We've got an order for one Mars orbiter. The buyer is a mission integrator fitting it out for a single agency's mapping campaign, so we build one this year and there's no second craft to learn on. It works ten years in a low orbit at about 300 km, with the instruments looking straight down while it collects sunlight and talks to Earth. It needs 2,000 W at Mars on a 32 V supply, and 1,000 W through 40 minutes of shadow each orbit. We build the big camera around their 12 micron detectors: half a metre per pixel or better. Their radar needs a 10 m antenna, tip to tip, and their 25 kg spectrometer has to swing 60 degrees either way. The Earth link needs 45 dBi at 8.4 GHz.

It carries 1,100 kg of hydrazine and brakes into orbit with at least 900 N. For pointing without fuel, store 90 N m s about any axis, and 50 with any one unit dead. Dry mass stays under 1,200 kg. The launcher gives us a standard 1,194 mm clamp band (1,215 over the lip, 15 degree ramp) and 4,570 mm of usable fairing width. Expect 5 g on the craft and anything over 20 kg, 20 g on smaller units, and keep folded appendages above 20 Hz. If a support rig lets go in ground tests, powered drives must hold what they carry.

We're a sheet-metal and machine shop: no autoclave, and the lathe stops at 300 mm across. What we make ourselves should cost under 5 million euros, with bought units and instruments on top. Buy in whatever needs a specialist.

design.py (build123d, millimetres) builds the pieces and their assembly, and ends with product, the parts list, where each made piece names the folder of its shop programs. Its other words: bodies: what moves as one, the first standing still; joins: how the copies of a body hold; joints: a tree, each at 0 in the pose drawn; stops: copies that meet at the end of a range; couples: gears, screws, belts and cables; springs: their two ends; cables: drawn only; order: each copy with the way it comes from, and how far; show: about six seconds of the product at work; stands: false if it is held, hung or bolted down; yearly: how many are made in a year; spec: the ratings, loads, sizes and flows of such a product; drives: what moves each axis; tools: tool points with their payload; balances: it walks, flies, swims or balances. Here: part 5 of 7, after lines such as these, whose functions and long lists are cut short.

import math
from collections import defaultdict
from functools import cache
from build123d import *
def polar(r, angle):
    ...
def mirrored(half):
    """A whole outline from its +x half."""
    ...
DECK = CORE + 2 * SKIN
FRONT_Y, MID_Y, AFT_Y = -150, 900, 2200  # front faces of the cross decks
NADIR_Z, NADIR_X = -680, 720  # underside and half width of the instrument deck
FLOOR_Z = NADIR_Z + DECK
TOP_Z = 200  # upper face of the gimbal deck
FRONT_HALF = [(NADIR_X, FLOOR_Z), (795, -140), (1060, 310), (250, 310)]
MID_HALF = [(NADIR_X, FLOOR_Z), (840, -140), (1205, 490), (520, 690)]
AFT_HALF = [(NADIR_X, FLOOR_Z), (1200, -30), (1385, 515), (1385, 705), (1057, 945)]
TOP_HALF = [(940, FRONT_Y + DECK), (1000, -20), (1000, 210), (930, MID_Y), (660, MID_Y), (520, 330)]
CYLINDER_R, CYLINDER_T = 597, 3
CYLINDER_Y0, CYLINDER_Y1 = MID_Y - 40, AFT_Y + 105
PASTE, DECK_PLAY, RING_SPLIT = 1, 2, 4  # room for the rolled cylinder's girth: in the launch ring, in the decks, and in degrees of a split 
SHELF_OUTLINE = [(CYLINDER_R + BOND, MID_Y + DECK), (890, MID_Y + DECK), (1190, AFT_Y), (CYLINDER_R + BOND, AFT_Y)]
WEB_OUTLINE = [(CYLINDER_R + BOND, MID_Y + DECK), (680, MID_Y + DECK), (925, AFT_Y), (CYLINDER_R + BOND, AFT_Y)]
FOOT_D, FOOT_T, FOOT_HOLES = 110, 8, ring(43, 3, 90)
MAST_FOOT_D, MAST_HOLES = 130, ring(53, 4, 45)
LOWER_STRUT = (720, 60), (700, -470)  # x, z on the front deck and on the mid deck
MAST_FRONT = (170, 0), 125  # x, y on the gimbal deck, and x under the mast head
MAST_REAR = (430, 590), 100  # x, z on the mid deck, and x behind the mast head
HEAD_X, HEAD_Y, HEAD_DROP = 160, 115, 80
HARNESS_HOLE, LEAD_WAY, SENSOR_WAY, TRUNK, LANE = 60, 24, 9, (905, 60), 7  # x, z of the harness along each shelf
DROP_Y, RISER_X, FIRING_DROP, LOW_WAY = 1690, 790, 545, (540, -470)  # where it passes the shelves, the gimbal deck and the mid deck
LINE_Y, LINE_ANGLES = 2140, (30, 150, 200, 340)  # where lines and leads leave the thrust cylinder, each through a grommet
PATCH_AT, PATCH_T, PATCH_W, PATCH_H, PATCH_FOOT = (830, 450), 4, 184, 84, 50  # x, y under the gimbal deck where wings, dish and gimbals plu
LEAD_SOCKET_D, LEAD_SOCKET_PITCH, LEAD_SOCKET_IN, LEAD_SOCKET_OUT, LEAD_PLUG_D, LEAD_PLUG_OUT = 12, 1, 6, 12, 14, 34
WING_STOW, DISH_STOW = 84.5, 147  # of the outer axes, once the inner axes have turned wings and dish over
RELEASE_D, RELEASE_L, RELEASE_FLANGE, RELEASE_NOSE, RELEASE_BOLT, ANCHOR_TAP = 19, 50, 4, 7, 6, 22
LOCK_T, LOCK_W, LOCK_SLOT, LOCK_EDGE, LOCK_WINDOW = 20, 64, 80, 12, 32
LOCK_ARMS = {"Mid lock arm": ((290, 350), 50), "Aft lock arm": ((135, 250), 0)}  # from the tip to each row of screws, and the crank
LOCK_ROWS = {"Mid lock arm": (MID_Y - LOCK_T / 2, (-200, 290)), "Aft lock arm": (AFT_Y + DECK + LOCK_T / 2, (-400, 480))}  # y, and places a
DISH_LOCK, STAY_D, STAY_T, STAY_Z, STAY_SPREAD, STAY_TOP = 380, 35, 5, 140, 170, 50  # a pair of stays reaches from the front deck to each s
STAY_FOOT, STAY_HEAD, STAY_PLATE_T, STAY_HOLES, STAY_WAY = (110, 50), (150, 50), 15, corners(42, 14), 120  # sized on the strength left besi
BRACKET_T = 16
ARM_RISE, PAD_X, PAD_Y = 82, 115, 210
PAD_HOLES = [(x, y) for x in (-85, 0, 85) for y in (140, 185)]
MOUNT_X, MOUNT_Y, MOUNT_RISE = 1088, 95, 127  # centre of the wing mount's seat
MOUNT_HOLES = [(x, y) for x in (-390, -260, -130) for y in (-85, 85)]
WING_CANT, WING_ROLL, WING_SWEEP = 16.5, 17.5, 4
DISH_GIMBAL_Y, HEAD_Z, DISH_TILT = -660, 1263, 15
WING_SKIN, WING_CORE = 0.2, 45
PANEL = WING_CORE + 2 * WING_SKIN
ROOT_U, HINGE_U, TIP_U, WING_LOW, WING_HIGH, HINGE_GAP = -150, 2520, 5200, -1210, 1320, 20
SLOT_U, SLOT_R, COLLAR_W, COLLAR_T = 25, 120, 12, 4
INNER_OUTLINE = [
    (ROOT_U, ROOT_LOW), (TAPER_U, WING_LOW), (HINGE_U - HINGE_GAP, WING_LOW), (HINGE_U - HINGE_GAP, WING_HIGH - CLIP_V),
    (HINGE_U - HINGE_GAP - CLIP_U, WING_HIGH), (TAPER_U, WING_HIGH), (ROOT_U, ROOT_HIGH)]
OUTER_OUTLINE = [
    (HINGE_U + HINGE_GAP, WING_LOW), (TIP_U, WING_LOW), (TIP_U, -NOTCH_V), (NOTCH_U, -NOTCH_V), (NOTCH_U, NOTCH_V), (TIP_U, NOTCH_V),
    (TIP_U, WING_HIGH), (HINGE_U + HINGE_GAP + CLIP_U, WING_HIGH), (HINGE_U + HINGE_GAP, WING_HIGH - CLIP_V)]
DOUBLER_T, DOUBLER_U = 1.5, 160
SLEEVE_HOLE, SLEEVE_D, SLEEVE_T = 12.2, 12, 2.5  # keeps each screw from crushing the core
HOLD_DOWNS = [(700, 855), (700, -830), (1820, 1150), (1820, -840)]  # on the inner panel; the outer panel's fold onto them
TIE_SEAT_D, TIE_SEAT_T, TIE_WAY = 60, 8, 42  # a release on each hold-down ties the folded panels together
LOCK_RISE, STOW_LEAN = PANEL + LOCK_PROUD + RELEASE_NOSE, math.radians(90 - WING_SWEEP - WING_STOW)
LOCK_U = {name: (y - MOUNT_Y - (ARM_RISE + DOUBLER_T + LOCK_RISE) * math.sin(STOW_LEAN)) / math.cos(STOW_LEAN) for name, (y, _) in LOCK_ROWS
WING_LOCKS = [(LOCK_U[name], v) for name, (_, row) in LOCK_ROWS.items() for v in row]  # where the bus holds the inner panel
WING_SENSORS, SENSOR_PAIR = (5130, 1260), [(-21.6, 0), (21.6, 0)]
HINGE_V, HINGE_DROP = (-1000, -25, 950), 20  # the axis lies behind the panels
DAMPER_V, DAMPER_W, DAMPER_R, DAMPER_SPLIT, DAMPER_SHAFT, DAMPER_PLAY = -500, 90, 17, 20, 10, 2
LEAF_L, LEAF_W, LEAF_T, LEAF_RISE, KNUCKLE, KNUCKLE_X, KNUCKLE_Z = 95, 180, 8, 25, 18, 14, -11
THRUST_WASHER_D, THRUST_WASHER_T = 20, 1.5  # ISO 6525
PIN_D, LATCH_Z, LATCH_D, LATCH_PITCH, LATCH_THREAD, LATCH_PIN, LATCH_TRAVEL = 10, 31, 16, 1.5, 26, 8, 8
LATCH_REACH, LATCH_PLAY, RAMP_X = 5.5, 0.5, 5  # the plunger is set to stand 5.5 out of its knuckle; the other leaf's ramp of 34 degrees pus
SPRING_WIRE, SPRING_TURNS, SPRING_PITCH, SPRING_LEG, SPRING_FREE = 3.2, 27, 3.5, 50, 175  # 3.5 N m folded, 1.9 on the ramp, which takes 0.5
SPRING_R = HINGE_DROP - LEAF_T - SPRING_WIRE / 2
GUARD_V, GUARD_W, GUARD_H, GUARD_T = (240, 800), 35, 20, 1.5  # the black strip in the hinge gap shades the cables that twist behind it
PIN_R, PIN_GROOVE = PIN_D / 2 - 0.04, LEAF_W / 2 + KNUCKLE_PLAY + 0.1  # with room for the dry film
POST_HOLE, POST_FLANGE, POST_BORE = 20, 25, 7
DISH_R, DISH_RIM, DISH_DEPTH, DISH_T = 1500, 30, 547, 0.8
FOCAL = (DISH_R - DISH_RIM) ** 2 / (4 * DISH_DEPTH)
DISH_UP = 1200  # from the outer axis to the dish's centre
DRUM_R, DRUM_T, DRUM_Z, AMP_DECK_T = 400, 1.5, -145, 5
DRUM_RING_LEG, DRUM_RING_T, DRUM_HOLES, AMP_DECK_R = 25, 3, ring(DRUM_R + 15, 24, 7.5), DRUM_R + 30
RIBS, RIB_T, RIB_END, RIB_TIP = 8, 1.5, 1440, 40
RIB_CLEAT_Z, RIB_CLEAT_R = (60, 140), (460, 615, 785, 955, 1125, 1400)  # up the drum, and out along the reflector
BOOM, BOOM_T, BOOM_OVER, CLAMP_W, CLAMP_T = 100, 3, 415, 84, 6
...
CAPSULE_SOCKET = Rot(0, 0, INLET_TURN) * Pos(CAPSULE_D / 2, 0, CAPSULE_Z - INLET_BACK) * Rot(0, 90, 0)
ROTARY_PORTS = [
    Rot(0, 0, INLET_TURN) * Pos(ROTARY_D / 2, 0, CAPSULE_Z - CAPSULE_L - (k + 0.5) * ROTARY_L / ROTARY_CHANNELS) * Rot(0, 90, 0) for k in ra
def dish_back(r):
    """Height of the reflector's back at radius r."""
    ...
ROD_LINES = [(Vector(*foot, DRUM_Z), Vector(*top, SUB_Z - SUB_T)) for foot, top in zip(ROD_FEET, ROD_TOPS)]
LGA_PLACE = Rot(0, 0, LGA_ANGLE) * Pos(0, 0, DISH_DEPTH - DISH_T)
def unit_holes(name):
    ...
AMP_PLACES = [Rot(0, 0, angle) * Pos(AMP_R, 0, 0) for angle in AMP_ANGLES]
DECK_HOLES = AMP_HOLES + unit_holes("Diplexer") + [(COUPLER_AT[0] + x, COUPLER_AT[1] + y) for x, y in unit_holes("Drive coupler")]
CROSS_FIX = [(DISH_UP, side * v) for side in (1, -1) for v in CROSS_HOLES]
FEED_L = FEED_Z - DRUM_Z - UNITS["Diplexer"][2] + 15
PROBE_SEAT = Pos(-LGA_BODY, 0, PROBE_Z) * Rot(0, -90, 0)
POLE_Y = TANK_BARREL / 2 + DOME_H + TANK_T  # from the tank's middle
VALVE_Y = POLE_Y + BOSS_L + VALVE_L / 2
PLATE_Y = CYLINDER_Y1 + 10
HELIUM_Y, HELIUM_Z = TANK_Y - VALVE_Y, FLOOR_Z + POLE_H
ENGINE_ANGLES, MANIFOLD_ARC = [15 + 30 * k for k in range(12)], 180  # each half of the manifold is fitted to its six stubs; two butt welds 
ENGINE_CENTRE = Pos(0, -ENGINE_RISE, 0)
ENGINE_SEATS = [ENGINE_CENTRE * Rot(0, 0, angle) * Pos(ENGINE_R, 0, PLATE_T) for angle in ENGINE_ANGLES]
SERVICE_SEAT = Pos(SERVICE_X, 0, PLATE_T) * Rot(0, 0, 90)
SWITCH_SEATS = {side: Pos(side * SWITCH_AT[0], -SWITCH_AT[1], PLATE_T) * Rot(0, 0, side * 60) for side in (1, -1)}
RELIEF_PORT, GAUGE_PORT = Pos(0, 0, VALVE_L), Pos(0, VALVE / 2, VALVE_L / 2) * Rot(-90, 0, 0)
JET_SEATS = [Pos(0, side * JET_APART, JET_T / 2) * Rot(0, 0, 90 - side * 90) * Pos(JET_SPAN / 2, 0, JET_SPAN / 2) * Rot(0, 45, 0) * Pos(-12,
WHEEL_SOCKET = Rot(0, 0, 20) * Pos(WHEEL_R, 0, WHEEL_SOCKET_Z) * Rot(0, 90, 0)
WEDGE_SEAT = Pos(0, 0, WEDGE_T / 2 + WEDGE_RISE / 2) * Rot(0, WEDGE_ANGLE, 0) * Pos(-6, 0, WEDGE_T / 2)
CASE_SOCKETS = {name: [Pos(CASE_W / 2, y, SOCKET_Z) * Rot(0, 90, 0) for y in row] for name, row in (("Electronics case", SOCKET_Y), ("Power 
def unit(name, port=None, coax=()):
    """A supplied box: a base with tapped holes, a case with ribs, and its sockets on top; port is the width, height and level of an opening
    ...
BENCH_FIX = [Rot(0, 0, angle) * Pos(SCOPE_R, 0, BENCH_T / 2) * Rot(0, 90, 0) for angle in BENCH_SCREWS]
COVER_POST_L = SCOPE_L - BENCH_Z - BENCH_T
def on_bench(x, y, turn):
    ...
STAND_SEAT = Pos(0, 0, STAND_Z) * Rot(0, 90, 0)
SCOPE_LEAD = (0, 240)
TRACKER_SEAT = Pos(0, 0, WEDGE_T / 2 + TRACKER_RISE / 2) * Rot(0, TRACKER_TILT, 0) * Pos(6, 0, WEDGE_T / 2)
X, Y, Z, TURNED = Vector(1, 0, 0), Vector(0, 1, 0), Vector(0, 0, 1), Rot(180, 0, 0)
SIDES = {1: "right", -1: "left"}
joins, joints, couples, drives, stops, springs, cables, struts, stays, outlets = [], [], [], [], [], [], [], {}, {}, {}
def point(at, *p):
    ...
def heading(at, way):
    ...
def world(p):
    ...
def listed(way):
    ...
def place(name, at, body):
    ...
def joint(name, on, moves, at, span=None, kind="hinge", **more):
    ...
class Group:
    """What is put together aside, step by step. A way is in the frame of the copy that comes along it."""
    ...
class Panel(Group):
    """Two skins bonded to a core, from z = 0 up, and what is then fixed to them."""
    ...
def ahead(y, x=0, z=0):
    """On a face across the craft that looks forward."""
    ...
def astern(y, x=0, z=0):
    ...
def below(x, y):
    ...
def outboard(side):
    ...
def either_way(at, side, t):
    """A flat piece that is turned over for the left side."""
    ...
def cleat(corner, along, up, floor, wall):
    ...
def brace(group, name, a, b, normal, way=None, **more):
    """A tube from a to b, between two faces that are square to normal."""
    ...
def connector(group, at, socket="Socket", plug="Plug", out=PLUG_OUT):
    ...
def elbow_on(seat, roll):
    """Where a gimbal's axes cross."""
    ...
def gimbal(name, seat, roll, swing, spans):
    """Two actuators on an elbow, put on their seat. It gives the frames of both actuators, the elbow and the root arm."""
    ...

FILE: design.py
def reaction_wheel(name, at):
    """The base goes on last, once the leads of motor and socket are plugged into its board."""
    wheel, rotor, base = Group(name), Group(name + " rotor", name), Group(name + " base")
    housing = wheel.put("Wheel housing", at)
    stator, _ = wheel.unit([(part, at * Pos(0, 0, WHEEL_STATOR_Z), "bus") for part in ("Wheel stator", "Wheel windings")])
    joins.append([stator, housing, "glue"])
    shaft = rotor.put("Wheel shaft", at)
    magnets = rotor.put("Wheel magnets", at * Pos(0, 0, WHEEL_STATOR_Z), -Z, glue=[shaft])
    rotor.put("Wheel rotor", at)
    rotor.screws("Cap screw M4x12", at * Pos(0, 0, ROTOR_Z + ROTOR_WEB), ROTOR_HOLES)
    for face in (Pos(0, 0, RIM_HIGH - 1), Pos(0, 0, RIM_LOW + 1) * TURNED):
        rotor.screws("Balance screw", at * face, TRIM_HOLES, travel=20)
    for back in (Pos(0, 0, LOWER_BEARING_Z), Pos(0, 0, UPPER_BEARING_Z + BEARING_W) * TURNED):
        inner, _ = rotor.unit([("Bearing inner ring", at * back, name), ("Bearing outer ring", at * back, "bus")], -Z, 20)
        joins.append([inner, shaft, "press"])
    wheel.take(rotor, heading(at, Z))
    wheel.put("Bearing stop", at * Pos(0, 0, UPPER_BEARING_Z + BEARING_W))
    wheel.put("Preload washer", at * Pos(0, 0, COVER_SEAT - PRELOAD_GAP))
    wheel.put("Wheel cover", at, travel=110)
    wheel.screws("Cap screw M4x12", at * Pos(0, 0, WHEEL_SPLIT + COVER_FLANGE), COVER_HOLES)
    wheel.at, wheel.plug = at, connector(wheel, at * WHEEL_SOCKET)
    base.put("Wheel base", at)
    base.screws("Board spacer", at * Pos(0, 0, WHEEL_BASE_T), WHEEL_BOARD_HOLES)
    base.put("Wheel board", at * Pos(0, 0, WHEEL_BASE_T + SPACER_L))
    base.screws("Cap screw M3x12", at * Pos(0, 0, WHEEL_BASE_T + SPACER_L + BOARD_T), WHEEL_BOARD_HOLES)
    wheel.take(base, heading(at, -Z))
    wheel.screws("Countersunk screw M4x12", at * TURNED, BASE_HOLES)
    joint(name, "bus", name, at)
    drives.append({"joint": name, "by": [stator, magnets], "rated": 0.12, "peak": 0.2, "speed": 36000})
    return wheel


def electronics(name, board, at):
    case, piece = Group(name), "Power case" if board in ("Power board", "Firing board") else "Electronics case"
    case.put(piece, at)
    case.put(board, at * Pos(0, 0, CASE_WALL + CASE_BOSS))
    case.screws("Cap screw M3x6", at * Pos(0, 0, CASE_WALL + CASE_BOSS + BOARD_T), BOARD_HOLES)
    case.at, case.plugs = at, sorted((connector(case, at * socket) for socket in CASE_SOCKETS[piece]), key=lambda plug: plug.position.Y)
    case.board, case.sockets = board, sorted((at * socket for socket in CASE_SOCKETS[piece]), key=lambda socket: socket.position.Y)
    case.put("Case lid", at * Pos(0, 0, CASE_H))
    case.screws("Cap screw M4x10", at * Pos(0, 0, CASE_H + LID_T), CASE_FIX)
    return case


def instrument_drive(group, name, at, fixed, moving, span, speed, actuator="Instrument actuator", fixing=SERVO_OUT):
    parts = group.unit([(actuator + " case", at, fixed), (actuator + " output", at, moving)], -Z)
    joint(name, fixed, moving, at, span)
    drives.append({"joint": name, "by": parts, "rated": 8, "peak": 8, "speed": speed})
    group.screws("Cap screw M5x16", at * Pos(0, 0, SERVO_L + 0.5) * TURNED, fixing, moving)


def mirror_stand(group, mirror_name, at, rise=0, body="bus"):
    """A mirror on its boss, with its own axis so far above the boss's."""
    mount, seat = Group(mirror_name.lower(), body), at * STAND_SEAT
    mount.put("Mirror stand", at)
    neck = mount.put("Mirror boss", seat)
    mount.screws("Cap screw M4x12", seat * Pos(0, 0, -STAND_T) * TURNED, NECK_HOLES)
    mount.put(mirror_name, seat * Pos(-rise, 0, NECK_L), glue=[neck])
    group.take(mount, heading(at, Z))
    group.screws("Cap screw M5x12", at * Pos(0, 0, STAND_T), STAND_HOLES, body)


# ---- The core: tank in the thrust cylinder
craft, tank = Group("orbiter"), Group("fuel tank")
cylinder_at, tank_at = ahead(CYLINDER_Y1), ahead(TANK_Y)
cylinder = craft.put("Thrust cylinder", cylinder_at)
barrel = tank.put("Tank barrel", tank_at * Pos(0, 0, -TANK_BARREL / 2))
lugs = [tank.put("Tank lug", tank_at * Rot(0, 0, angle), X, weld=[barrel]) for angle in LUG_ANGLES]
VANE_ANGLES = [45 + k * 360 / VANES for k in range(VANES)]
on_edge = lambda angle: Rot(0, 0, angle) * Rot(90, 0, 0) * Pos(0, 0, -VANE_T / 2)
for angle in VANE_ANGLES:
    tank.put("Barrel vane", tank_at * on_edge(angle) * Pos(TANK_R - BARREL_T, 0), -X, weld=[barrel])
valves = {}
for name, pole in (("Regulator", tank_at), ("Latch valve", astern(TANK_Y) * Rot(0, 0, PIPE_ANGLE))):
    end, dome_at = Group(name.lower() + " end"), pole * Pos(0, 0, POLE_Y - TANK_T) * TURNED
    dome = end.put("Tank dome", dome_at)
    for angle in VANE_ANGLES:
        end.put("Tank vane", dome_at * on_edge(angle), Y, 600, weld=[dome])
    if name == "Latch valve":
        trap = end.put("Tank trap", dome_at, weld=[dome])
        screen = end.put("Trap screen", dome_at * Pos(0, 0, TRAP_H), weld=[trap])
        for k in range(SPONGE_PANELS):
            end.put("Sponge panel", dome_at * on_edge((k + 0.5) * 360 / SPONGE_PANELS), Y, 200, weld=[trap, screen])
    boss = end.put("Tank boss" if name == "Regulator" else "Outlet boss", pole * Pos(0, 0, POLE_Y), weld=[dome])
    valves[name] = end.put(name, pole * Pos(0, 0, POLE_Y + BOSS_L), weld=[boss])
    for piece, port in (("Relief valve", RELIEF_PORT), ("Pressure sensor", GAUGE_PORT)) * (name == "Regulator"):
        end.put(piece, pole * Pos(0, 0, POLE_Y + BOSS_L) * port, weld=[valves[name]])
    tank.take(end, heading(pole, Z))
    joins.append([dome, barrel, "weld"])
outlet_at = astern(TANK_Y + VALVE_Y) * Rot(0, 0, PIPE_ANGLE)
isolator_at = outlet_at * Pos(VALVE / 2, 0, 0) * Rot(0, 90, 0)
isolator = tank.put("Isolation valve", isolator_at, weld=[valves["Latch valve"]])
fill_line = tank.put("Fill line", Pos(), X, weld=[boss])
for angle in LINE_ANGLES[:2]:
    tank.put("Tank heater", tank_at * Rot(0, 0, angle), X, glue=[barrel])
craft.take(tank, -Y, 1500)
for angle, lug in zip(LUG_ANGLES, lugs):
    at = tank_at * Rot(0, 0, angle) * Pos(LUG_FACE, 0, 0) * Rot(0, 90, 0)
    craft.put("Lug shim", at, -X, 500)
    craft.put("Lug dowel", at * Pos(0, 0, CYLINDER_R - LUG_FACE - LUG_PIN_L), press=[lug])
    craft.put("Lug plate", at * Pos(0, 0, CYLINDER_R - LUG_FACE))
    craft.screws("Cap screw M6x16", at * Pos(0, 0, CYLINDER_R - LUG_FACE + LUG_PLATE_T), LUG_HOLES)
for angle in LINE_ANGLES:
    craft.put("Line grommet", ahead(LINE_Y) * Rot(0, 0, angle) * Pos(CYLINDER_R, 0, 0) * Rot(0, 90, 0), travel=20)

# ---- Aft deck, with the attitude sensors and thrusters
aft_deck, STERN = Panel("aft deck", "Aft", ahead(AFT_Y + DECK), mirrored(AFT_HALF)), AFT_Y + DECK
aft_deck.drill(aft_deck.at, [(0, 0)], 2 * (CYLINDER_R + DECK_PLAY))
aft_deck.carry("Navigation camera", astern(STERN, *NAVIGATION_AT), SMALL_FIX, lead=True)
cradles, pullers, jets, trackers = defaultdict(list), defaultdict(list), defaultdict(list), {}

for side, hand in SIDES.items():
    aft_deck.carry("Inertial unit", ahead(AFT_Y, side * INERTIAL_AT[0], INERTIAL_AT[1]) * outboard(side), unit_holes("Inertial unit"))
    tracker, at = Group(hand + " star tracker"), astern(STERN, side * TRACKER_AT[0], TRACKER_AT[1]) * outboard(-side)
    bracket, trackers[side] = tracker.put("Tracker bracket", at), at * TRACKER_SEAT
    tracker.put("Short lead bush", trackers[side] * Pos(0, 0, -YOKE_T), travel=20, glue=[bracket])
    tracker.put("Star tracker", trackers[side])
    tracker.screws("Cap screw M5x16", trackers[side] * Pos(0, 0, -WEDGE_T) * TURNED, SMALL_FIX)
    aft_deck.take(tracker, Y)
    aft_deck.bolt(at, TRACKER_FIX)
    aft_deck.drill(at, [(0, 0)], LEAD_WAY)
    aft_deck.carry("Arming plate", astern(STERN, side * ARMING_AT[0], ARMING_AT[1]), SMALL_FIX, lead=True)
    connector(aft_deck, astern(STERN + ARMING_T, side * ARMING_AT[0], ARMING_AT[1]), plug="Arming plug")
    for x in CRADLE_X:
        at = Plane((side * x + CRADLE_T / 2, STERN, DIPOLE_Z), Z, -X).location
        cradles[side].append(aft_deck.put("Dipole cradle", at, Y))
        aft_deck.bolt(at * CRADLE_FOOT, CRADLE_HOLES)
        pullers[side].append(at * PULLER_SEAT)
        aft_deck.put("Pin puller", at * PULLER_SEAT)
        aft_deck.screws("Button screw M5x10", at * PULLER_SEAT * Pos(0, 0, RELEASE_FLANGE), JET_HOLES)
    for x, z, turn in JET_PLACES:
        at = astern(STERN, side * x, z) * outboard(side) * Rot(0, 0, -side * turn)
        bracket = aft_deck.carry("Thruster bracket", at, JET_FIX, lead=True)
        jets[side].append(at)
        for seat in JET_SEATS:
            aft_deck.put("Attitude thruster", at * seat, travel=70)
            aft_deck.screws("Button screw M5x10", at * seat * Pos(0, 0, 4), JET_HOLES)
        for turn in (0, 180):
            aft_deck.put("Thruster blanket", at * Rot(0, 0, turn) * Pos(0, -JET_W / 2, 0) * Rot(90, 0, 0), travel=20, glue=[bracket])
    aft_deck.sense(astern(STERN, side * AFT_SENSORS[0], AFT_SENSORS[1]))
aft_deck.drill(aft_deck.at, [DIPOLE_WAY], LEAD_WAY)
aft_deck.drill(aft_deck.at, [VENT_AT], SENSOR_WAY)
craft.take(aft_deck, Y, 400)
launch_ring = craft.put("Launch ring", astern(STERN), travel=150, glue=[cylinder, aft_deck.skin(Y)])
paste = place("Ring bond", astern(STERN), "bus")
craft.steps.append({"put": [paste], "in_place": "poured"})
joins += [[paste, cylinder, "glue"], [paste, launch_ring, "glue"]]

# ---- Shelves, with the electronics and batteries
shelves, cases, batteries = {}, {}, {}
for side, hand in SIDES.items():
    shelf = shelves[side] = Panel(hand + " shelf", "Shelf", either_way(Pos(0, 0, -DECK / 2), side, DECK), SHELF_OUTLINE)
    shelf.drill(Pos(side * TRUNK[0], DROP_Y, 0), [(0, 0)], HARNESS_HOLE)
    for y, board in zip(CASE_Y, ("Drive", "Computer", "Power")):
        cases[side, board] = electronics(f"{hand} {board.lower()} unit", board + " board", Pos(side * CASE_X, y, DECK / 2) * outboard(side))
        shelf.take(cases[side, board])
        shelf.bolt(cases[side, board].at, CASE_FIX)
    batteries[side] = Pos(side * BATTERY_AT[0], BATTERY_AT[1], DECK / 2)
    plate = shelf.carry("Battery plate", batteries[side], BATTERY_FIX)
    for x, y in VESSELS:
        shelf.put("Battery cell", batteries[side] * Pos(x, y, BATTERY_T - VESSEL_SEAT), travel=260, glue=[plate])
    shelf.put("Battery fuse", batteries[side] * Pos(*FUSE_AT, BATTERY_T), travel=260)
    shelf.screws("Cap screw M5x12", batteries[side] * Pos(*FUSE_AT, BATTERY_T + FUSE_FOOT), FUSE_HOLES)
    shelf.screws("Button screw M5x8", batteries[side] * Pos(0, 0, BATTERY_T), [EARTH_AT])
    craft.take(shelf, -Y, 1500)
    joins.append([shelf.core, cylinder, "glue"])
web = Panel("web", "Web", Pos(DECK / 2, 0, 0) * Rot(0, -90, 0), WEB_OUTLINE)
craft.take(web, Z, 400)
joins.append([web.core, cylinder, "glue"])

# ---- Mid deck
mid_deck = Panel("mid deck", "Mid", ahead(MID_Y + DECK), mirrored(MID_HALF))
mid_deck.drill(mid_deck.at, [(0, 0)], 2 * (CYLINDER_R + DECK_PLAY))
for side in SIDES:
    mid_deck.drill(mid_deck.at, [(side * x, z) for x, z in (TRUNK, LOW_WAY)], HARNESS_HOLE)
    mid_deck.carry("Transponder", astern(MID_Y + DECK, side * TRANSPONDER_AT[0], TRANSPONDER_AT[1]) * outboard(side), unit_holes("Transponder"))
craft.take(mid_deck, -Y, 700)
craft.put("Deck ring", ahead(MID_Y), travel=520, glue=[cylinder, mid_deck.skin(-Y)])
for side in SIDES:
    cleat(Vector(side * 1090, AFT_Y, DECK / 2), -Y, Z, shelves[side], aft_deck)
    cleat(Vector(side * 850, AFT_Y, -DECK / 2), -Y, -Z, shelves[side], aft_deck)
    cleat(Vector(side * 715, MID_Y + DECK, -DECK / 2), Y, -Z, shelves[side], mid_deck)
    cleat(Vector(side * DECK / 2, AFT_Y, 780), -Y, X * side, web, aft_deck)

# ---- Engines
engines, plate_at, manifold_at = Group("engines"), astern(PLATE_Y), astern(TANK_Y + VALVE_Y) * ENGINE_CENTRE
engine_plate = engines.put("Engine plate", plate_at)
ENGINE_PLACES = [plate_at * seat for seat in ENGINE_SEATS]
thrusters = []
for k, at in enumerate(ENGINE_PLACES):
    thrusters.append(engines.put("Trim thruster" if k % 2 else "Main thruster", at, travel=130))
    engines.screws("Button screw M5x10", at * Pos(0, 0, 4), ENGINE_HOLES, travel=170)
engines.put("Service valve", plate_at * SERVICE_SEAT, travel=130, weld=[fill_line])
engines.screws("Button screw M5x10", plate_at * SERVICE_SEAT * Pos(0, 0, 4), JET_HOLES)
for side, hand in SIDES.items():
    at, name = plate_at * SWITCH_SEATS[side], hand + " separation switch"
    switch = engines.unit([("Separation switch", at, "bus"), ("Switch plunger", at, name)], travel=RELEASE_L + 10)
    engines.screws("Button screw M5x10", at * Pos(0, 0, RELEASE_FLANGE), JET_HOLES)
    joint(name, "bus", name, at * TURNED, [0, SWITCH_TRAVEL], "slide", holds_by=switch)  # the spring inside the switch keeps it out
manifold = engines.put("Fuel manifold", manifold_at, -Z, weld=thrusters[:len(thrusters) // 2])
upper_manifold = engines.put("Upper fuel manifold", manifold_at * Rot(0, 0, MANIFOLD_ARC), -Z, weld=[*thrusters[len(thrusters) // 2:], manifold])
pipe_at = isolator_at * Pos(0, 0, ISOLATOR_L)
pipe = engines.put("Fuel pipe", pipe_at, -Z, 20, weld=[manifold, isolator])
engines.put("Manifold heater", manifold_at, -Z, 20, glue=[manifold, upper_manifold])
engines.put("Pipe heater", pipe_at, -Y, 20, glue=[pipe])
craft.take(engines, Y, 200)
craft.screws("Cap screw M6x20", plate_at * Pos(0, 0, PLATE_T), PLATE_HOLES)
craft.put("Aft blanket", plate_at, travel=170, glue=[engine_plate])

# ---- Instrument deck
nadir_deck = Panel("instrument deck", "Nadir", Pos(0, 0, NADIR_Z), mirrored([(NADIR_X, FRONT_Y), (NADIR_X, STERN)]))
nadir_deck.unit([(part, below(*RELAY_AT), "bus") for part in ("Relay antenna base", "Relay antenna")])
nadir_deck.bolt(below(*RELAY_AT), SMALL_FIX)
nadir_deck.drill(below(*RELAY_AT), [(0, 0)], LEAD_WAY)
nadir_deck.carry("Colour camera", below(*COLOUR_AT), SMALL_FIX, lead=True)
nadir_deck.drill(below(*CONTEXT_AT), [(0, 0)], LEAD_WAY)

pedestal_at, scanner = below(0, SCANNER_Y) * Rot(0, 0, -90), Group("spectrometer", "spectrometer")
scan_at = pedestal_at * Pos(0, 0, PEDESTAL_H) * Rot(0, -90, 0)
pedestal = nadir_deck.carry("Scan pedestal", pedestal_at, PEDESTAL_HOLES)
nadir_deck.put("Short lead bush", scan_at * Pos(0, 0, -PEDESTAL_T), travel=20, glue=[pedestal])
SCANNER_WAY = pedestal_at * Pos(2 * PEDESTAL_FOOT + 25, 0, 0)
nadir_deck.drill(SCANNER_WAY, [(0, 0)], LEAD_WAY)
scanner.put("Spectrometer", scan_at * Pos(0, 0, SERVO_L + SERVO_FLANGE))
instrument_drive(scanner, "spectrometer scan", scan_at, "bus", "spectrometer", [-60, 60], 3, "Scan actuator", SCAN_OUT)
nadir_deck.take(scanner, Y)
nadir_deck.screws("Cap screw M5x20", scan_at * Pos(0, 0, -PEDESTAL_T) * TURNED, SCAN_REAR)

azimuth_at, sounder, head = below(*SOUNDER_AT), Group("sounder", "sounder yoke"), Group("sounder head", "sounder")
yoke_at = azimuth_at * Pos(-YOKE_BACK, 0, SERVO_L + SERVO_FLANGE)
elevation_at = yoke_at * Pos(YOKE_T, 0, YOKE_H) * Rot(0, 90, 0) * Rot(0, 0, 180)
yoke = sounder.put("Sounder yoke", yoke_at)
for at in (yoke_at * Pos(YOKE_BACK, 0, 0), elevation_at * Pos(0, 0, -YOKE_T)):
    sounder.put("Short lead bush", at, travel=20, glue=[yoke])
instrument_drive(sounder, "sounder azimuth", azimuth_at, "bus", "sounder yoke", [-135, 135], 25)
head.put("Climate sounder", elevation_at * Pos(0, 0, SERVO_L + SERVO_FLANGE))
instrument_drive(head, "sounder elevation", elevation_at, "sounder yoke", "sounder", [-135, 135], 25)
sounder.take(head, heading(elevation_at, Z))
sounder.screws("Cap screw M5x16", elevation_at * Pos(0, 0, -YOKE_T) * TURNED, SERVO_REAR)
nadir_deck.take(sounder, -Z)
nadir_deck.bolt(azimuth_at, SERVO_REAR)
nadir_deck.drill(azimuth_at, [(0, 0)], LEAD_WAY)

floor_units = defaultdict(list)
for name, x, y, turn in FLOOR_UNITS:
    floor_units[name].append(Pos(x, y, FLOOR_Z) * Rot(0, 0, turn))
    nadir_deck.carry(name, floor_units[name][-1], unit_holes(name))
recorder = electronics("recorder", "Recorder board", Pos(*RECORDER_AT, FLOOR_Z))
nadir_deck.take(recorder)
nadir_deck.bolt(recorder.at, CASE_FIX)
helium = Group("helium tank")
helium_tank = helium.put("Helium tank", Pos(0, HELIUM_Y, HELIUM_Z) * Rot(0, 90, 0))
pole_places = [Pos(side * (HELIUM_L / 2 + 20), HELIUM_Y, FLOOR_Z) * outboard(side) for side in SIDES]
for at in pole_places:
    helium.put("Pole bracket", at, X, glue=[helium_tank])  # bedded
nadir_deck.take(helium)
for side, at in zip(SIDES, pole_places):
    nadir_deck.bolt(at, POLE_HOLES)
    nadir_deck.sense(below(side * NADIR_SENSORS[0], NADIR_SENSORS[1]))
craft.take(nadir_deck, -Z, 450)
craft.put("Helium line", ahead(HELIUM_Y), X, 700, weld=[helium_tank, valves["Regulator"]])

# ---- Gimbal deck
top_deck = Panel("gimbal deck", "Top", Pos(0, 0, TOP_Z - DECK), mirrored(TOP_HALF))
patches = {side: Plane((side * PATCH_AT[0], PATCH_AT[1], TOP_Z - DECK), Y, -Z).location for side in SIDES}
mounts = {side: Pos(side * MOUNT_X, MOUNT_Y, TOP_Z) * outboard(side) for side in SIDES}
for side, hand in SIDES.items():
    top_deck.carry("Wing mount", mounts[side], MOUNT_HOLES)
    cases[side, "Firing"] = electronics(hand + " firing unit", "Firing board", Pos(side * FIRING_AT[0], FIRING_AT[1], TOP_Z) * outboard(-side))
    top_deck.take(cases[side, "Firing"])
    top_deck.bolt(cases[side, "Firing"].at, CASE_FIX)
    top_deck.drill(top_deck.at, [(side * RISER_X, MOUNT_Y)], HARNESS_HOLE)
    top_deck.put("Patch bracket", patches[side], glue=[top_deck.skin(-Z)])
craft.take(top_deck, -Y, 1100)

# ---- Front deck, with the wheels and the telescope's flexures
front_deck, BULKHEAD = Panel("front deck", "Front", ahead(FRONT_Y + DECK), mirrored(FRONT_HALF)), FRONT_Y + DECK
front_deck.drill(front_deck.at, [(0, SCOPE_WAY_Z)], LEAD_WAY)
front_deck.drill(front_deck.at, [(side * STAY_WAY, SCOPE_WAY_Z) for side in SIDES], SENSOR_WAY)
flexures = []
for name, x, z, side in (*(("Side flexure", side * SIDE_FLEXURE[0], SIDE_FLEXURE[1], side) for side in SIDES), ("Lower flexure", 0, LOW_FLEXURE_Z, 1)):
    flexures.append(front_deck.put(name, either_way(Pos(x, FRONT_Y, z), side, 0), -Y))
    front_deck.bolt(ahead(FRONT_Y, x, z), FLEXURE_HOLES)
wheels = []
for k, (x, z, lean) in enumerate(WEDGE_PLACES):
    at = astern(BULKHEAD, x, z) * Rot(0, 0, -lean)
    wedge = Group(f"wheel bracket {k + 1}")
    wedge.put("Wheel bracket", at)
    wheels.append(reaction_wheel(f"wheel {k + 1}", at * WEDGE_SEAT * Rot(0, 0, 180 if x else 90)))
    wedge.take(wheels[-1], heading(wheels[-1].at, Z))
    wedge.screws("Cap screw M5x12", wheels[-1].at * Pos(0, 0, WHEEL_BASE_T), WHEEL_FIX)
    front_deck.take(wedge, Y, 350)
    front_deck.bolt(at, WEDGE_FIX)
wheels.append(reaction_wheel("wheel 4", astern(BULKHEAD, 0, FLAT_WHEEL_Z) * Rot(0, 0, 180)))
front_deck.take(wheels[-1], Y, 350)
front_deck.bolt(wheels[-1].at, WHEEL_FIX, screw="Button screw M5x40")
front_deck.screws("Nut", wheels[-1].at * Pos(0, 0, WHEEL_BASE_T), WHEEL_FIX)
craft.take(front_deck, -Y, 450)
craft.put("Context camera", below(*CONTEXT_AT), travel=CONTEXT_UP + 20)
nadir_deck.bolt(below(*CONTEXT_AT), SMALL_FIX, craft)
for side, hand in SIDES.items():
    for x, y, along, wall in ((450, AFT_Y, -Y, aft_deck), (450, MID_Y, -Y, mid_deck), (270, BULKHEAD, Y, front_deck), (620, BULKHEAD, Y, front_deck)):
        cleat(Vector(side * x, y, FLOOR_Z), along, Z, nadir_deck, wall)
    stay, (front, rear) = Group(hand + " strut"), ((side * x, z) for x, z in LOWER_STRUT)
    feet = [astern(BULKHEAD, *front), ahead(MID_Y, *rear)]
    tube = brace(stay, "Lower strut", *(point(at, 0, 0, FOOT_T) for at in feet), Y)
    for at in feet:
        stay.put("Strut foot", at, -Z, weld=[tube])
    craft.take(stay, X * side, 400)
    front_deck.bolt(feet[0], FOOT_HOLES, craft)
    mid_deck.bolt(feet[1], FOOT_HOLES, craft)

# ---- Mast
mast, head_at = Group("mast"), Pos(0, DISH_GIMBAL_Y, HEAD_Z)
mast_head, mast_feet = mast.put("Mast head", head_at), []
for side in SIDES:
    front, rear = Pos(side * MAST_FRONT[0][0], MAST_FRONT[0][1], TOP_Z), ahead(MID_Y, side * MAST_REAR[0][0], MAST_REAR[0][1])
    for name, at, top in (("Front mast strut", front, (side * MAST_FRONT[1], 0, -BRACKET_T)), ("Rear mast strut", rear, (side * MAST_REAR[1], HEAD_Y, -HEAD_DROP / 2))):
        tube = brace(mast, name, point(at, 0, 0, FOOT_T), point(head_at, *top), heading(at, Z), travel=10, weld=[mast_head])
        mast.put("Mast foot", at, -Z, weld=[tube])
    mast_feet += [(top_deck, front), (mid_deck, rear)]
    for x, y, along, wall in ((400, BULKHEAD, Y, front_deck), (750, BULKHEAD, Y, front_deck), (790, MID_Y, -Y, mid_deck)):
        cleat(Vector(side * x, y, TOP_Z), along, Z, top_deck, wall)
craft.take(mast, Z, 600)
for panel, at in mast_feet:
    panel.bolt(at, MAST_HOLES, craft)

# ---- Telescope
telescope, bench, scope_at = Group("telescope"), Group("optical bench"), Pos(0, SCOPE_Y, SCOPE_Z)
bench_at = scope_at * Pos(0, 0, BENCH_Z)
scope_tube = telescope.put("Telescope tube", scope_at * Rot(0, 0, 120))
for z in reversed(HOOP_Z):
    telescope.put("Telescope hoop", scope_at * Pos(0, 0, z) * Rot(0, 0, 150), -Z, z + 50, glue=[scope_tube])
for z in reversed(BAFFLE_Z[1:]):
    telescope.put("Baffle ring", scope_at * Pos(0, 0, z), -Z, z + 20, glue=[scope_tube])
bench_plate = bench.put("Telescope bench", bench_at)
bench.screws("Cover post", bench_at * Pos(0, 0, BENCH_T), COVER_POSTS)
bench.screws("Cap screw M5x20", bench_at * TURNED, [(x, -y) for x, y in COVER_POSTS])
stage_at, focal_at = bench_at * on_bench(*FOCUS_AT), bench_at * on_bench(*FOCAL_AT)
stage = bench.unit([("Focus stage", stage_at, "bus"), ("Focus carriage", stage_at, "focus")])
bench.screws("Cap screw M5x20", stage_at * Pos(0, 0, -BENCH_T) * TURNED, STAGE_FIX)
joint("focus", "bus", "focus", stage_at * Rot(0, 90, 0), [-FOCUS_TRAVEL, FOCUS_TRAVEL], "slide")
stops += [{"joint": "focus", "at": side * FOCUS_TRAVEL, "between": stage} for side in SIDES]
drives.append({"joint": "focus", "by": stage, "rated": 50, "peak": 50, "speed": 1})
focal_unit = bench.put("Focal plane unit", focal_at)
bench.screws("Cap screw M5x20", focal_at * Pos(0, 0, -BENCH_T) * TURNED, unit_holes("Focal plane unit"))
mirror_stand(bench, "First fold mirror", bench_at * on_bench(*FOLD_AT))
mirror_stand(bench, "Tertiary mirror", bench_at * on_bench(*TERTIARY_AT), BEAM_Z - STAND_Z)
mirror_stand(bench, "Second fold mirror", stage_at * Pos(CARRIAGE_X, 0, STAGE_H), body="focus")
bench.put("Pupil stop", bench_at * on_bench(PUPIL_X, 0, 0))
bench.screws("Button screw M5x10", bench_at * on_bench(PUPIL_X, 0, 0) * Pos(0, 0, PUPIL_T), PUPIL_HOLES)
cell = Group("primary mirror")
primary = cell.put("Primary mirror", bench_at * Pos(0, 0, -POST_L) * TURNED)
for angle in MIRROR_ANGLES:
    cell.put("Mirror post", bench_at * Rot(0, 0, angle) * Pos(MIRROR_R, 0, -POST_L) * Rot(90, 0, 0), Y, glue=[primary])
bench.take(cell, -Z)
bench.screws("Cap screw M6x20", bench_at * Pos(0, 0, BENCH_T), MIRROR_POSTS)
meters = [bench.put("Metering tube", scope_at * Pos(x, y, SPIDER_Z), -Z, glue=[bench_plate]) for x, y in METER_HOLES]
for x, y in BENCH_HEATERS:
    bench.put("Bench heater", bench_at * Pos(x, y, BENCH_T), glue=[bench_plate])
heat_pipe = bench.put("Heat pipe", focal_at * Rot(0, 0, -90) * Pos(UNITS["Focal plane unit"][1] / 2 - 4, 0, COVER_POST_L), X, glue=[focal_unit])
telescope.take(bench, Z, SCOPE_L - SPIDER_Z + 20)
for at in BENCH_FIX:
    telescope.screws("Button screw M5x10", bench_at * at, [(0, 0)])
spider = Group("spider")  # it is slid along the metering tubes until the image is sharp, and bonded there
hub = spider.put("Telescope spider", scope_at * Pos(0, 0, SPIDER_Z))
neck = spider.put("Mirror boss", scope_at * Pos(0, 0, SPIDER_Z + SPIDER_T))
spider.screws("Cap screw M4x16", scope_at * Pos(0, 0, SPIDER_Z) * TURNED, NECK_HOLES)
spider.put("Secondary mirror", scope_at * Pos(0, 0, SECONDARY_Z - SECONDARY_T), glue=[neck])
spider.put("Spider heater", scope_at * Pos(0, 0, SPIDER_Z), -Z, glue=[hub])
telescope.take(spider, -Z, SPIDER_Z + 60)
joins += [[hub, tube, "glue"] for tube in meters]
telescope.put("Baffle ring", scope_at * Pos(0, 0, BAFFLE_Z[0]), -Z, glue=[scope_tube])
telescope.put("Telescope shade", scope_at * Pos(0, 0, SHADE_Z), -Y, 200, glue=[scope_tube])
scope_cover = telescope.put("Telescope cover", scope_at * Pos(0, 0, SCOPE_L), glue=[heat_pipe])
telescope.screws("Button screw M5x10", scope_at * Pos(0, 0, SCOPE_L + SCOPE_COVER_T), COVER_POSTS)
telescope.put("Short lead bush", scope_at * Pos(*SCOPE_LEAD, SCOPE_L + (SCOPE_COVER_T - YOKE_T) / 2), travel=20, glue=[scope_cover])


# ---- The nose: blanket, launch locks and telescope. The dish stows over it, and each lock's seat stands where an anchor of its cross arms comes to lie
def launch_release(group, seat):
    group.put("Launch release", seat, travel=RELEASE_L + 10)
    group.screws("Button screw M5x10", seat * Pos(0, 0, RELEASE_FLANGE), JET_HOLES)


craft.put("Face blanket", Pos(), Z, 1000, glue=[front_deck.skin(-Y)])
dish_stowed, dish_locks = elbow_on(head_at, 180) * Rot(0, DISH_TILT + DISH_STOW, 0), {}
for side, hand in SIDES.items():
    seat = dish_locks[side] = dish_stowed * Pos(DISH_UP, side * DISH_LOCK, ARM_RISE - HINGE_DROP - RELEASE_NOSE) * Rot(0, 0, 90)
    pair, feet = Group(hand + " dish lock"), {lean: ahead(FRONT_Y, side * DISH_LOCK + lean * STAY_SPREAD, STAY_Z) for lean in SIDES}
    head = pair.put("Stay head", seat * Pos(0, 0, -STAY_PLATE_T))
    for lean, foot in feet.items():
        name, a, b = SIDES[lean].title() + " stay", point(foot, 0, 0, STAY_PLATE_T), point(seat, 0, 0, -STAY_PLATE_T) + X * lean * STAY_TOP
        at = Plane(a, (b - a).cross(Z), b - a).location
        stays[name] = (b - a).length, *(heading(at.inverse() * end, Z) for end in (foot, seat))
        tube = pair.put(name, at, -Z, weld=[head])
        pair.put("Stay foot", foot, -Z, weld=[tube])
    launch_release(pair, seat)
    craft.take(pair, -Y)
    for foot in feet.values():
        front_deck.bolt(foot, STAY_HOLES, craft)
craft.take(telescope, -Y, 300)
joins += [[mount, scope_tube, "glue"] for mount in flexures]

flanks, bays, frames = {}, {}, {}
for side, hand in SIDES.items():
    flanks[side] = craft.put(f"{hand.title()} side blanket", Pos(), X * side - Y, 400, glue=[front_deck.core, nadir_deck.core])
    bays[side] = craft.put(f"{hand.title()} bay blanket", Pos(), X * side, 700, glue=[mid_deck.core, aft_deck.core, nadir_deck.core])
    frames[hand + " wing"] = gimbal(hand + " wing", mounts[side] * MOUNT_SEAT, -side * WING_ROLL, 90 - side * (90 + WING_SWEEP), ([-170, 170], sorted((-side * 90, side * 97))))
frames["dish"] = gimbal("dish", head_at, 0, DISH_TILT, ([-90, 180], [-80, DISH_STOW]))
for side, hand in SIDES.items():
    craft.put(f"{hand.title()} eave blanket", Pos(), Y * 3 + Z, 1600, glue=[mid_deck.core, aft_deck.core])
craft.put("Roof blanket", Pos(), Y * 3 + Z, 1600, glue=[mid_deck.core, aft_deck.core])
for side, hand in SIDES.items():
    craft.put(f"{hand.title()} shoulder blanket", Pos(), Z + X * side, 300, glue=[front_deck.core], sew=[flanks[side]])
hood = craft.put("Mast blanket", Pos(), -Y, 1500, glue=[front_deck.core])
craft.put("Spine blanket", Pos(), Z, 300, sew=[hood])

# ---- Dipole, as sprung open
dipoles = {}

for side, hand in SIDES.items():
    half, at = Group(hand + " dipole"), Pos(side * DIPOLE_GAP / 2, STERN + POLE_H, DIPOLE_Z) * Rot(0, side * 90, 0)
    tube, links = half.put("Dipole root", at, glue=cradles[side]), ["bus", *(f"{hand} dipole fold {k + 1}" for k in range(FOLDS))]
    dipoles[side] = [(link, at * Pos(0, 0, DIPOLE_ROOT + k * (FOLD_GAP + DIPOLE_TUBE))) for k, link in enumerate(links[1:])]
    for k, (link, end) in enumerate(dipoles[side]):
        sleeve = half.put("Fold sleeve", end * Pos(0, 0, -FOLD_LAP), body=link, glue=[tube])
        tube = half.put("Dipole tube", end * Pos(0, 0, FOLD_GAP), body=link, glue=[sleeve])
        knee = Plane(point(end, 0, 0, FOLD_GAP / 2) + Z * (-1) ** k * FOLD_PITCH / 2, X, Y * -side * (-1) ** k).location
        joint(link, links[k], link, knee, [0, 180], flexes=sleeve, **({"after": dict.fromkeys(links[k + 2:], 180)} if k + 1 < FOLDS else {}))
    craft.take(half, Z, 200)

# ---- Dish
dish, dish_arm = Group("dish", "dish"), frames["dish"][3]
dish_at = dish_arm * Pos(DISH_UP, 0, ARM_RISE + BOOM + AMP_DECK_T - DRUM_Z) * Rot(0, 0, -90)
deck_at, rim_at, horn_at = dish_at * Pos(0, 0, DRUM_Z), dish_at * Pos(0, 0, DISH_DEPTH), dish_at * LGA_PLACE
dish.put("Amplifier deck", deck_at)
diplexer = dish.put("Diplexer", deck_at)
for k, at in enumerate(AMP_PLACES):
    guide = dish.put("Waveguide" if k else "Ka waveguide", deck_at * at * Pos(DIPLEXER / 2 - GUIDE_SEAT - AMP_R, 0, GUIDE_Z) * Rot(0, 90, 0), travel=20, glue=[diplexer])
    dish.put("X-band amplifier" if k else "Ka-band amplifier", deck_at * at, X, 20, glue=[guide])
dish.put("Drive coupler", deck_at * Pos(*COUPLER_AT))
dish.screws("Cap screw M5x12", deck_at * Pos(0, 0, -AMP_DECK_T) * TURNED, [(x, -y) for x, y in DECK_HOLES])
ka_feed = dish.put("Ka feed tube", dish_at * Pos(0, 0, FEED_Z + 10), glue=[diplexer])
feed = dish.put("Feed tube", dish_at * Pos(0, 0, FEED_Z), travel=FEED_L + 20, glue=[diplexer])
dish.put("Feed spacer", dish_at * Pos(0, 0, FEED_Z), glue=[feed, ka_feed])
drum_ring = dish.put("Drum ring", deck_at, travel=600)
dish.screws("Button screw M5x8", deck_at * Pos(0, 0, DRUM_RING_T), DRUM_HOLES)
drum, ribs, flanges = dish.put("Dish drum", deck_at * Rot(0, 0, -90), travel=1200, glue=[drum_ring]), [], []
for k in range(RIBS):  # cleats lap each rib to the drum and to the reflector
    web_group, at = Group(f"dish rib {k + 1}", "dish"), dish_at * Rot(0, 0, LGA_ANGLE + k * 360 / RIBS)
    ribs.append(web_group.put("Dish rib", at * Rot(90, 0, 0) * Pos(0, 0, -RIB_T / 2)))
    for side in SIDES:
        for z in RIB_CLEAT_Z:
            web_group.put("Rib cleat", at * Plane((DRUM_R, side * RIB_T / 2, DRUM_Z + z), X, Z * side).location, Y, 20, glue=[ribs[-1], drum])
        for r in RIB_CLEAT_R[side < 0::2]:
            out = Vector(r / (2 * FOCAL), 0, -1)
            flanges.append(web_group.put("Rib cleat", at * Plane((r, side * RIB_T / 2, dish_back(r)), out, out.cross(Y * side)).location, Y, 20, glue=[ribs[-1]]))
    dish.take(web_group, heading(at, X), 60)
reflector = dish.put("Reflector", dish_at, travel=1000, glue=flanges)
for foot, top in ROD_LINES:
    brace(dish, "Subreflector rod", point(dish_at, foot), point(dish_at, top), heading(dish_at, Z), Z, travel=200)
dish.screws("Cap screw M5x12", deck_at * Pos(0, 0, -AMP_DECK_T) * TURNED, [(x, -y) for x, y in ROD_FEET])
dish.put("Feed horn", dish_at * Pos(0, 0, FEED_Z), glue=[feed])
dish.put("Subreflector", dish_at * Pos(0, 0, SUB_Z - SUB_DEPTH), travel=120)
dish.put("Nose cap", dish_at * Pos(0, 0, SUB_Z + CAP_H) * TURNED, -Z)
dish.screws("Button screw M5x10", dish_at * Pos(0, 0, SUB_Z + SUB_T), ROD_TOPS)
gusset = dish.put("Horn gusset", dish_at * Rot(0, 0, LGA_ANGLE) * Rot(90, 0, 0) * Pos(0, 0, -RIB_T / 2 - GUSSET_T), -Y, 120, glue=ribs[:1])
horns = Group("low-gain antennas", "dish")
horns.put("Horn bracket", horn_at, glue=[gusset])
HORN_PLACES = [horn_at * Pos(LGA_R, LGA_APART, 0), horn_at * Pos(LGA_R, -LGA_APART, -LGA_T) * TURNED]
for at in HORN_PLACES:
    horns.put("Low-gain horn", at)
    horns.put("Horn probe", at * PROBE_SEAT, travel=30)
    horns.screws("Cap screw M4x12", at * Pos(0, 0, -LGA_T) * TURNED, LGA_HOLES)
dish.take(horns, heading(horn_at, X))
dish.screws("Button screw M4x6", horn_at * Pos(0, 0, DISH_T), LGA_FIX)
for name in ("Upper sunshield", "Lower sunshield"):
    dish.put(name, rim_at, travel=600, glue=[reflector])
cross = Group("dish boom", "dish")
boom = cross.put("Dish boom", dish_arm)
for name, side in zip(CROSS_ARMS, (-1, 1)):
    arm = cross.put(name, dish_arm * Pos(DISH_UP, 0, ARM_RISE), Y * side, weld=[boom])
    cross.put("Launch anchor", dish_arm * Pos(DISH_UP, side * DISH_LOCK, ARM_RISE), -Z, weld=[arm])
craft.take(cross, heading(dish_arm, Z), 150)
craft.put("Boom clamp", dish_arm * Pos(0, 0, ARM_RISE + BOOM_T), -X, 2 * PAD_X + 20, body="dish")
craft.screws("Cap screw M6x16", dish_arm * Pos(0, 0, ARM_RISE + BOOM_T + CLAMP_T), PAD_HOLES, "dish", BOOM + 20)
craft.take(dish, heading(dish_at, Z), 300)
craft.screws("Button screw M5x8", dish_arm * Pos(0, 0, ARM_RISE + BOOM - BOOM_T) * TURNED, [(u, -v) for u, v in BOOM_HOLES + CROSS_FIX], "dish", BOOM + 20)

inner_panels, outer_panels, backs = {}, {}, {}
for side, hand in SIDES.items():
    root, tip, wing = hand + " wing", hand + " tip", Group(hand + " wing", hand + " wing")
    back = backs[side] = frames[root][3] * Pos(0, 0, ARM_RISE + DOUBLER_T)
    front, sun = back * Pos(0, 0, PANEL), heading(back, Z)
    inner = inner_panels[side] = Panel(hand + " inner panel", "Inner", either_way(back, side, PANEL), INNER_OUTLINE, root, WING_SKIN, WING_CORE, True)
    outer = outer_panels[side] = Panel(hand + " outer panel", "Outer", either_way(back, side, PANEL), OUTER_OUTLINE, tip, WING_SKIN, WING_CORE)
    for at, way in ((back * Pos(0, 0, -DOUBLER_T), -1), (front, 1)):
        doubler = inner.put("Root doubler", either_way(at, side, DOUBLER_T), Z * way * side, glue=[inner.skin(sun * way)])
    inner.put("Root collar", either_way(front * Pos(0, 0, DOUBLER_T), side, COLLAR_T), Z * side, glue=[doubler])
    inner.pot("Panel sleeve", front, PAD_HOLES, SLEEVE_HOLE)
    *hinges, damper_at = (back * Pos(side * HINGE_U, v, -HINGE_DROP) * outboard(side) for v in (*HINGE_V, DAMPER_V))
    leaves, posts = {}, {}
    for panel, name, turn, post, spots in ((inner, "inner", 0, "Hold-down", HOLD_DOWNS), (outer, "outer", 180, "Launch anchor", [(2 * HINGE_U - u, v) for u, v in HOLD_DOWNS])):
        panel.put(f"{hand.title()} {name} cells", front, glue=[panel.skin(sun)])
        panel.drill(back, [(side * u, v) for u, v in spots], POST_HOLE)
        posts[name] = [panel.put(post, back * Pos(side * u, v), -Z, glue=[panel.skin(-sun), panel.core]) for u, v in spots]
        for at in (hinge * Rot(0, 0, turn) for hinge in hinges):
            leaves[name] = panel.put("Hinge leaf", at, -Z)
            panel.clamp(at)
    for (u, v), post in zip(HOLD_DOWNS, posts["inner"]):  # these bolts keep the wing folded until the gimbal has swung it clear
        at = front * Pos(side * u, v)
        inner.put("Release seat", at, glue=[inner.skin(sun), post])
        inner.put("Launch release", at * Pos(0, 0, TIE_SEAT_T + RELEASE_FLANGE) * TURNED, -Z)
        inner.screws("Button screw M5x10", at * Pos(0, 0, TIE_SEAT_T + RELEASE_FLANGE), JET_HOLES)
        inner.drill(at, [(0, -TIE_WAY)], SENSOR_WAY)
    for u, v in WING_LOCKS:
        inner.drill(back, [(side * u, v)], POST_HOLE)
        inner.put("Lock post", back * Pos(side * u, v), -Z, glue=[inner.skin(-sun), inner.core])
        inner.put("Post collar", front * Pos(side * u, v), glue=[inner.skin(sun)])
    outer.put("Cable guard", back * Plane((side * (HINGE_U + HINGE_GAP), sum(GUARD_V) / 2, PANEL - 1), -X * side, -Y * side).location, X, glue=[outer.core])
    outer.sense(front * Pos(side * WING_SENSORS[0], WING_SENSORS[1]))
    outer.sense(back * Pos(side * WING_SENSORS[0], WING_SENSORS[1]) * TURNED)
    wing.take(inner)
    wing.take(outer, heading(back, X * side))
    for k, hinge in enumerate(hinges):
        axle, coil = hinge * Plane((0, 0, 0), Z, Y).location, Group(f"{hand} spring {k + 1}", root)
        coil.put("Spring arbor", axle)
        spring = coil.put("Hinge spring", axle)
        wing.take(coil, -sun)
        locates = k == len(hinges) // 2  # the middle hinge locates the panel along the line, and the other two float
        if locates:
            wing.put("Thrust washer", axle * Pos(0, 0, KNUCKLE - LEAF_W / 2), -X, 30)
        wing.put("Hinge pin", axle, -Z, LEAF_W + 10)
        if locates:
            wing.put("Thrust washer", axle * Pos(0, 0, PIN_GROOVE - THRUST_WASHER_T), travel=20)
        wing.put("Pin clip", axle * Pos(0, 0, PIN_GROOVE), -X, 20)
        reach = SPRING_TURNS * SPRING_PITCH / 2
        springs.append({"copy": spring, "from": [root, world(point(axle, SPRING_R, -SPRING_LEG, -reach))], "to": [tip, world(point(axle, SPRING_R, SPRING_LEG, reach))]})
    wing.unit([("Damper case", damper_at, root), ("Damper arm", damper_at * Rot(0, 0, 180), tip)], -Z)
    inner.clamp(damper_at, wing)
    outer.clamp(damper_at * Rot(0, 0, 180), wing)
    latches = [f"{hand} latch {k + 1}" for k in range(len(hinges))]
    for name, hinge in zip(latches, hinges):
        cheek, catch = hinge * Pos(0, -LEAF_W / 2, LATCH_Z) * Rot(90, 0, 0), Group(name, root)
        latch_at = cheek * Pos(0, 0, LATCH_THREAD + LATCH_TRAVEL - LATCH_REACH - KNUCKLE)
        latch = catch.unit([("Latch body", latch_at, root), ("Latch plunger", latch_at, name)])
        catch.put("Latch nut", cheek, -Z, 40)
        wing.take(catch, heading(cheek, Z), 40)
        joint(name, root, name, latch_at, [0, LATCH_TRAVEL], "slide", holds_by=latch)  # the spring inside the plunger keeps it out
    joint(hand + " hinge", root, tip, axle, [0, 180], after=dict.fromkeys(latches, LATCH_TRAVEL))
    stops += [{"joint": hand + " hinge", "at": 0, "between": list(leaves.values())}, {"joint": hand + " hinge", "at": 180, "between": [posts["inner"][0], posts["outer"][0]]}]
    craft.take(wing, sun, 200)
    craft.screws("Button screw M6x60", front * Pos(0, 0, DOUBLER_T), PAD_HOLES, root)

# ---- The wings' launch locks. A wing stows turned over along the bus, its outer panel outermost with the cells to the sun; each seat stands where its post comes to lie
wing_locks = defaultdict(list)
for side in SIDES:
    stowed = elbow_on(mounts[side] * MOUNT_SEAT, 180) * Rot(0, 90 - side * (90 + WING_SWEEP + WING_STOW), 0) * Pos(0, 0, ARM_RISE + DOUBLER_T)
    out = heading(mounts[side] * MOUNT_SEAT, Z)
    for (name, (_, row)), panel, normal in zip(LOCK_ROWS.items(), (mid_deck, aft_deck), (-Y, Y)):
        tips = [point(stowed, side * LOCK_U[name], v, LOCK_RISE) for v in row]
        for tip, other in zip(tips, tips[::-1]):
            base = Plane(tip - normal * LOCK_T / 2, out, normal).location
            turn = 1 if heading(base, Y).dot(other - tip) > 0 else -1  # each mid arm is cranked toward the other, and the aft ones are straight
            at = base if turn > 0 else base * Pos(0, 0, LOCK_T) * TURNED
            panel.put(name, at, Z * turn)
            panel.bolt(base, [(x, y * turn) for x, y in lock_holes(name)])
            launch_release(panel, at * LOCK_SEAT)
            way = base * Pos(-LOCK_ARMS[name][0][0] - 2 * LOCK_EDGE, turn * (LOCK_ARMS[name][1] + LOCK_W / 2 + LOCK_EDGE))
            panel.drill(way, [(0, 0)] * (panel is aft_deck), SENSOR_WAY)
            wing_locks[side, name].append((base, way))


# ================================================================ Harness

LANES = [(0, 0)] + [polar(k * LANE, 60 * n / k) for k in (1, 2, 3) for n in range(6 * k)]  # places side by side in a bundle
ABOVE, BEHIND = 340, AFT_Y - 28  # the height at which cables pass over the batteries, and where they turn into the aft deck
AMBER, GREEN = "#b06a1e plastic", "green plastic"  # coaxial lines and heater wire; bonding straps
free_sockets = {side: iter(PATCH_SOCKETS) for side in SIDES}


def cable(d, *way, finish="#d8d8d8 plastic"):
    """A cable round the corners of a way; a body's name in it says what the following corners are tied to."""
    body, spots = "bus", []
    for item in way:
        if isinstance(item, str):
            body = item
        else:
            spots.append((body, Vector(item)))
    through = [[spots[0][0], world(spots[0][1]), listed(spots[1][1] - spots[0][1])]]
    for (_, a), (body, b), (_, c) in zip(spots, spots[1:], spots[2:]):
        u, v = (b - a).normalized(), (c - b).normalized()
        cut = max(3.4 * d * math.tan(math.radians(u.get_angle(v)) / 2), d)
        through += [[body, world(b - u * cut), listed(u)], [body, world(b + v * cut), listed(v)]]
    cables.append({"d": d, "finish": finish, "through": [*through, [spots[-1][0], world(spots[-1][1]), listed(spots[-1][1] - spots[-2][1])]]})


def onto(at, rise=45):
    return [point(at, 0, 0, rise), at.position]


def socket_of(name, at):
    w, _, h = UNITS[name]
    return at * Pos(w / 2 - 18, 0, h + 8)


class Lane:
    """One cable's place in the bundle along a shelf, and the stretches that many cables share."""
    taken = defaultdict(int)

    def __init__(self, side, bay):
        Lane.taken[side, bay] += 1
        self.side, (self.a, self.b) = side, LANES[Lane.taken[side, bay] % len(LANES)]

    def at(self, x, y, z, upright=False):
        return Vector(self.side * x + self.a, y + self.b * upright, z + self.b * (not upright))

    def leave(self, unit, plug):
        tip = cases[self.side, unit].plugs[plug].position
        return [tip, Vector(self.at(TRUNK[0], 0, 0).X, tip.Y, tip.Z)]

    def forward(self):
        return [self.at(TRUNK[0], y, TRUNK[1]) for y in (MID_Y + 75, MID_Y - 80)]

    def fire(self, plug):
        """From the firing unit down over the gimbal deck's edge."""
        tip = cases[self.side, "Firing"].plugs[plug].position
        return [tip, *(Vector(self.at(FIRING_DROP, 0, 0).X, tip.Y, z) for z in (tip.Z, TRUNK[1] + self.b))]

    def fire_aft(self, plug):
        return [*self.fire(plug), *self.forward()[::-1]]

    def drop(self, *heights):
        return [self.at(TRUNK[0], DROP_Y, z, True) for z in heights]

    def floor(self, target):
        return [*self.drop(-90), self.at(700, (DROP_Y + target.Y) / 2, -400, True)]

    def inboard(self):
        return [*self.forward(), self.at(630, 560, 40)]

    def riser(self, d, source, **finish):
        """A lead from source to a socket of the patch bracket. It gives the start of the lead that plugs in there, up through the gimbal deck."""
        at = patches[self.side] * next(free_sockets[self.side])
        plug = connector(top_deck, at, "Lead socket", "Lead plug", LEAD_PLUG_OUT)
        cable(d, *source, *self.forward() * (source[-1].Y > MID_Y), *onto(at * Pos(0, 0, -LEAD_SOCKET_IN) * TURNED, 80), **finish)
        return [*onto(plug)[::-1], *(self.at(RISER_X, MOUNT_Y, z, True) for z in (TOP_Z - 110, TOP_Z + 70))]

    def mast(self, d, source, **finish):
        return [*self.riser(d, source, **finish), self.at(30, MOUNT_Y, TOP_Z + 110, True)]


def capsule_inlet(at, a, b, channel=None):
    """Where a cable ends on the case of a twist capsule: in its plug, or on a channel of its rotary joint."""
    return at * (CAPSULE_SOCKET * Pos(a / 3, b / 2, PLUG_OUT) if channel is None else ROTARY_PORTS[channel] * Pos(0, 0, COAX_H))
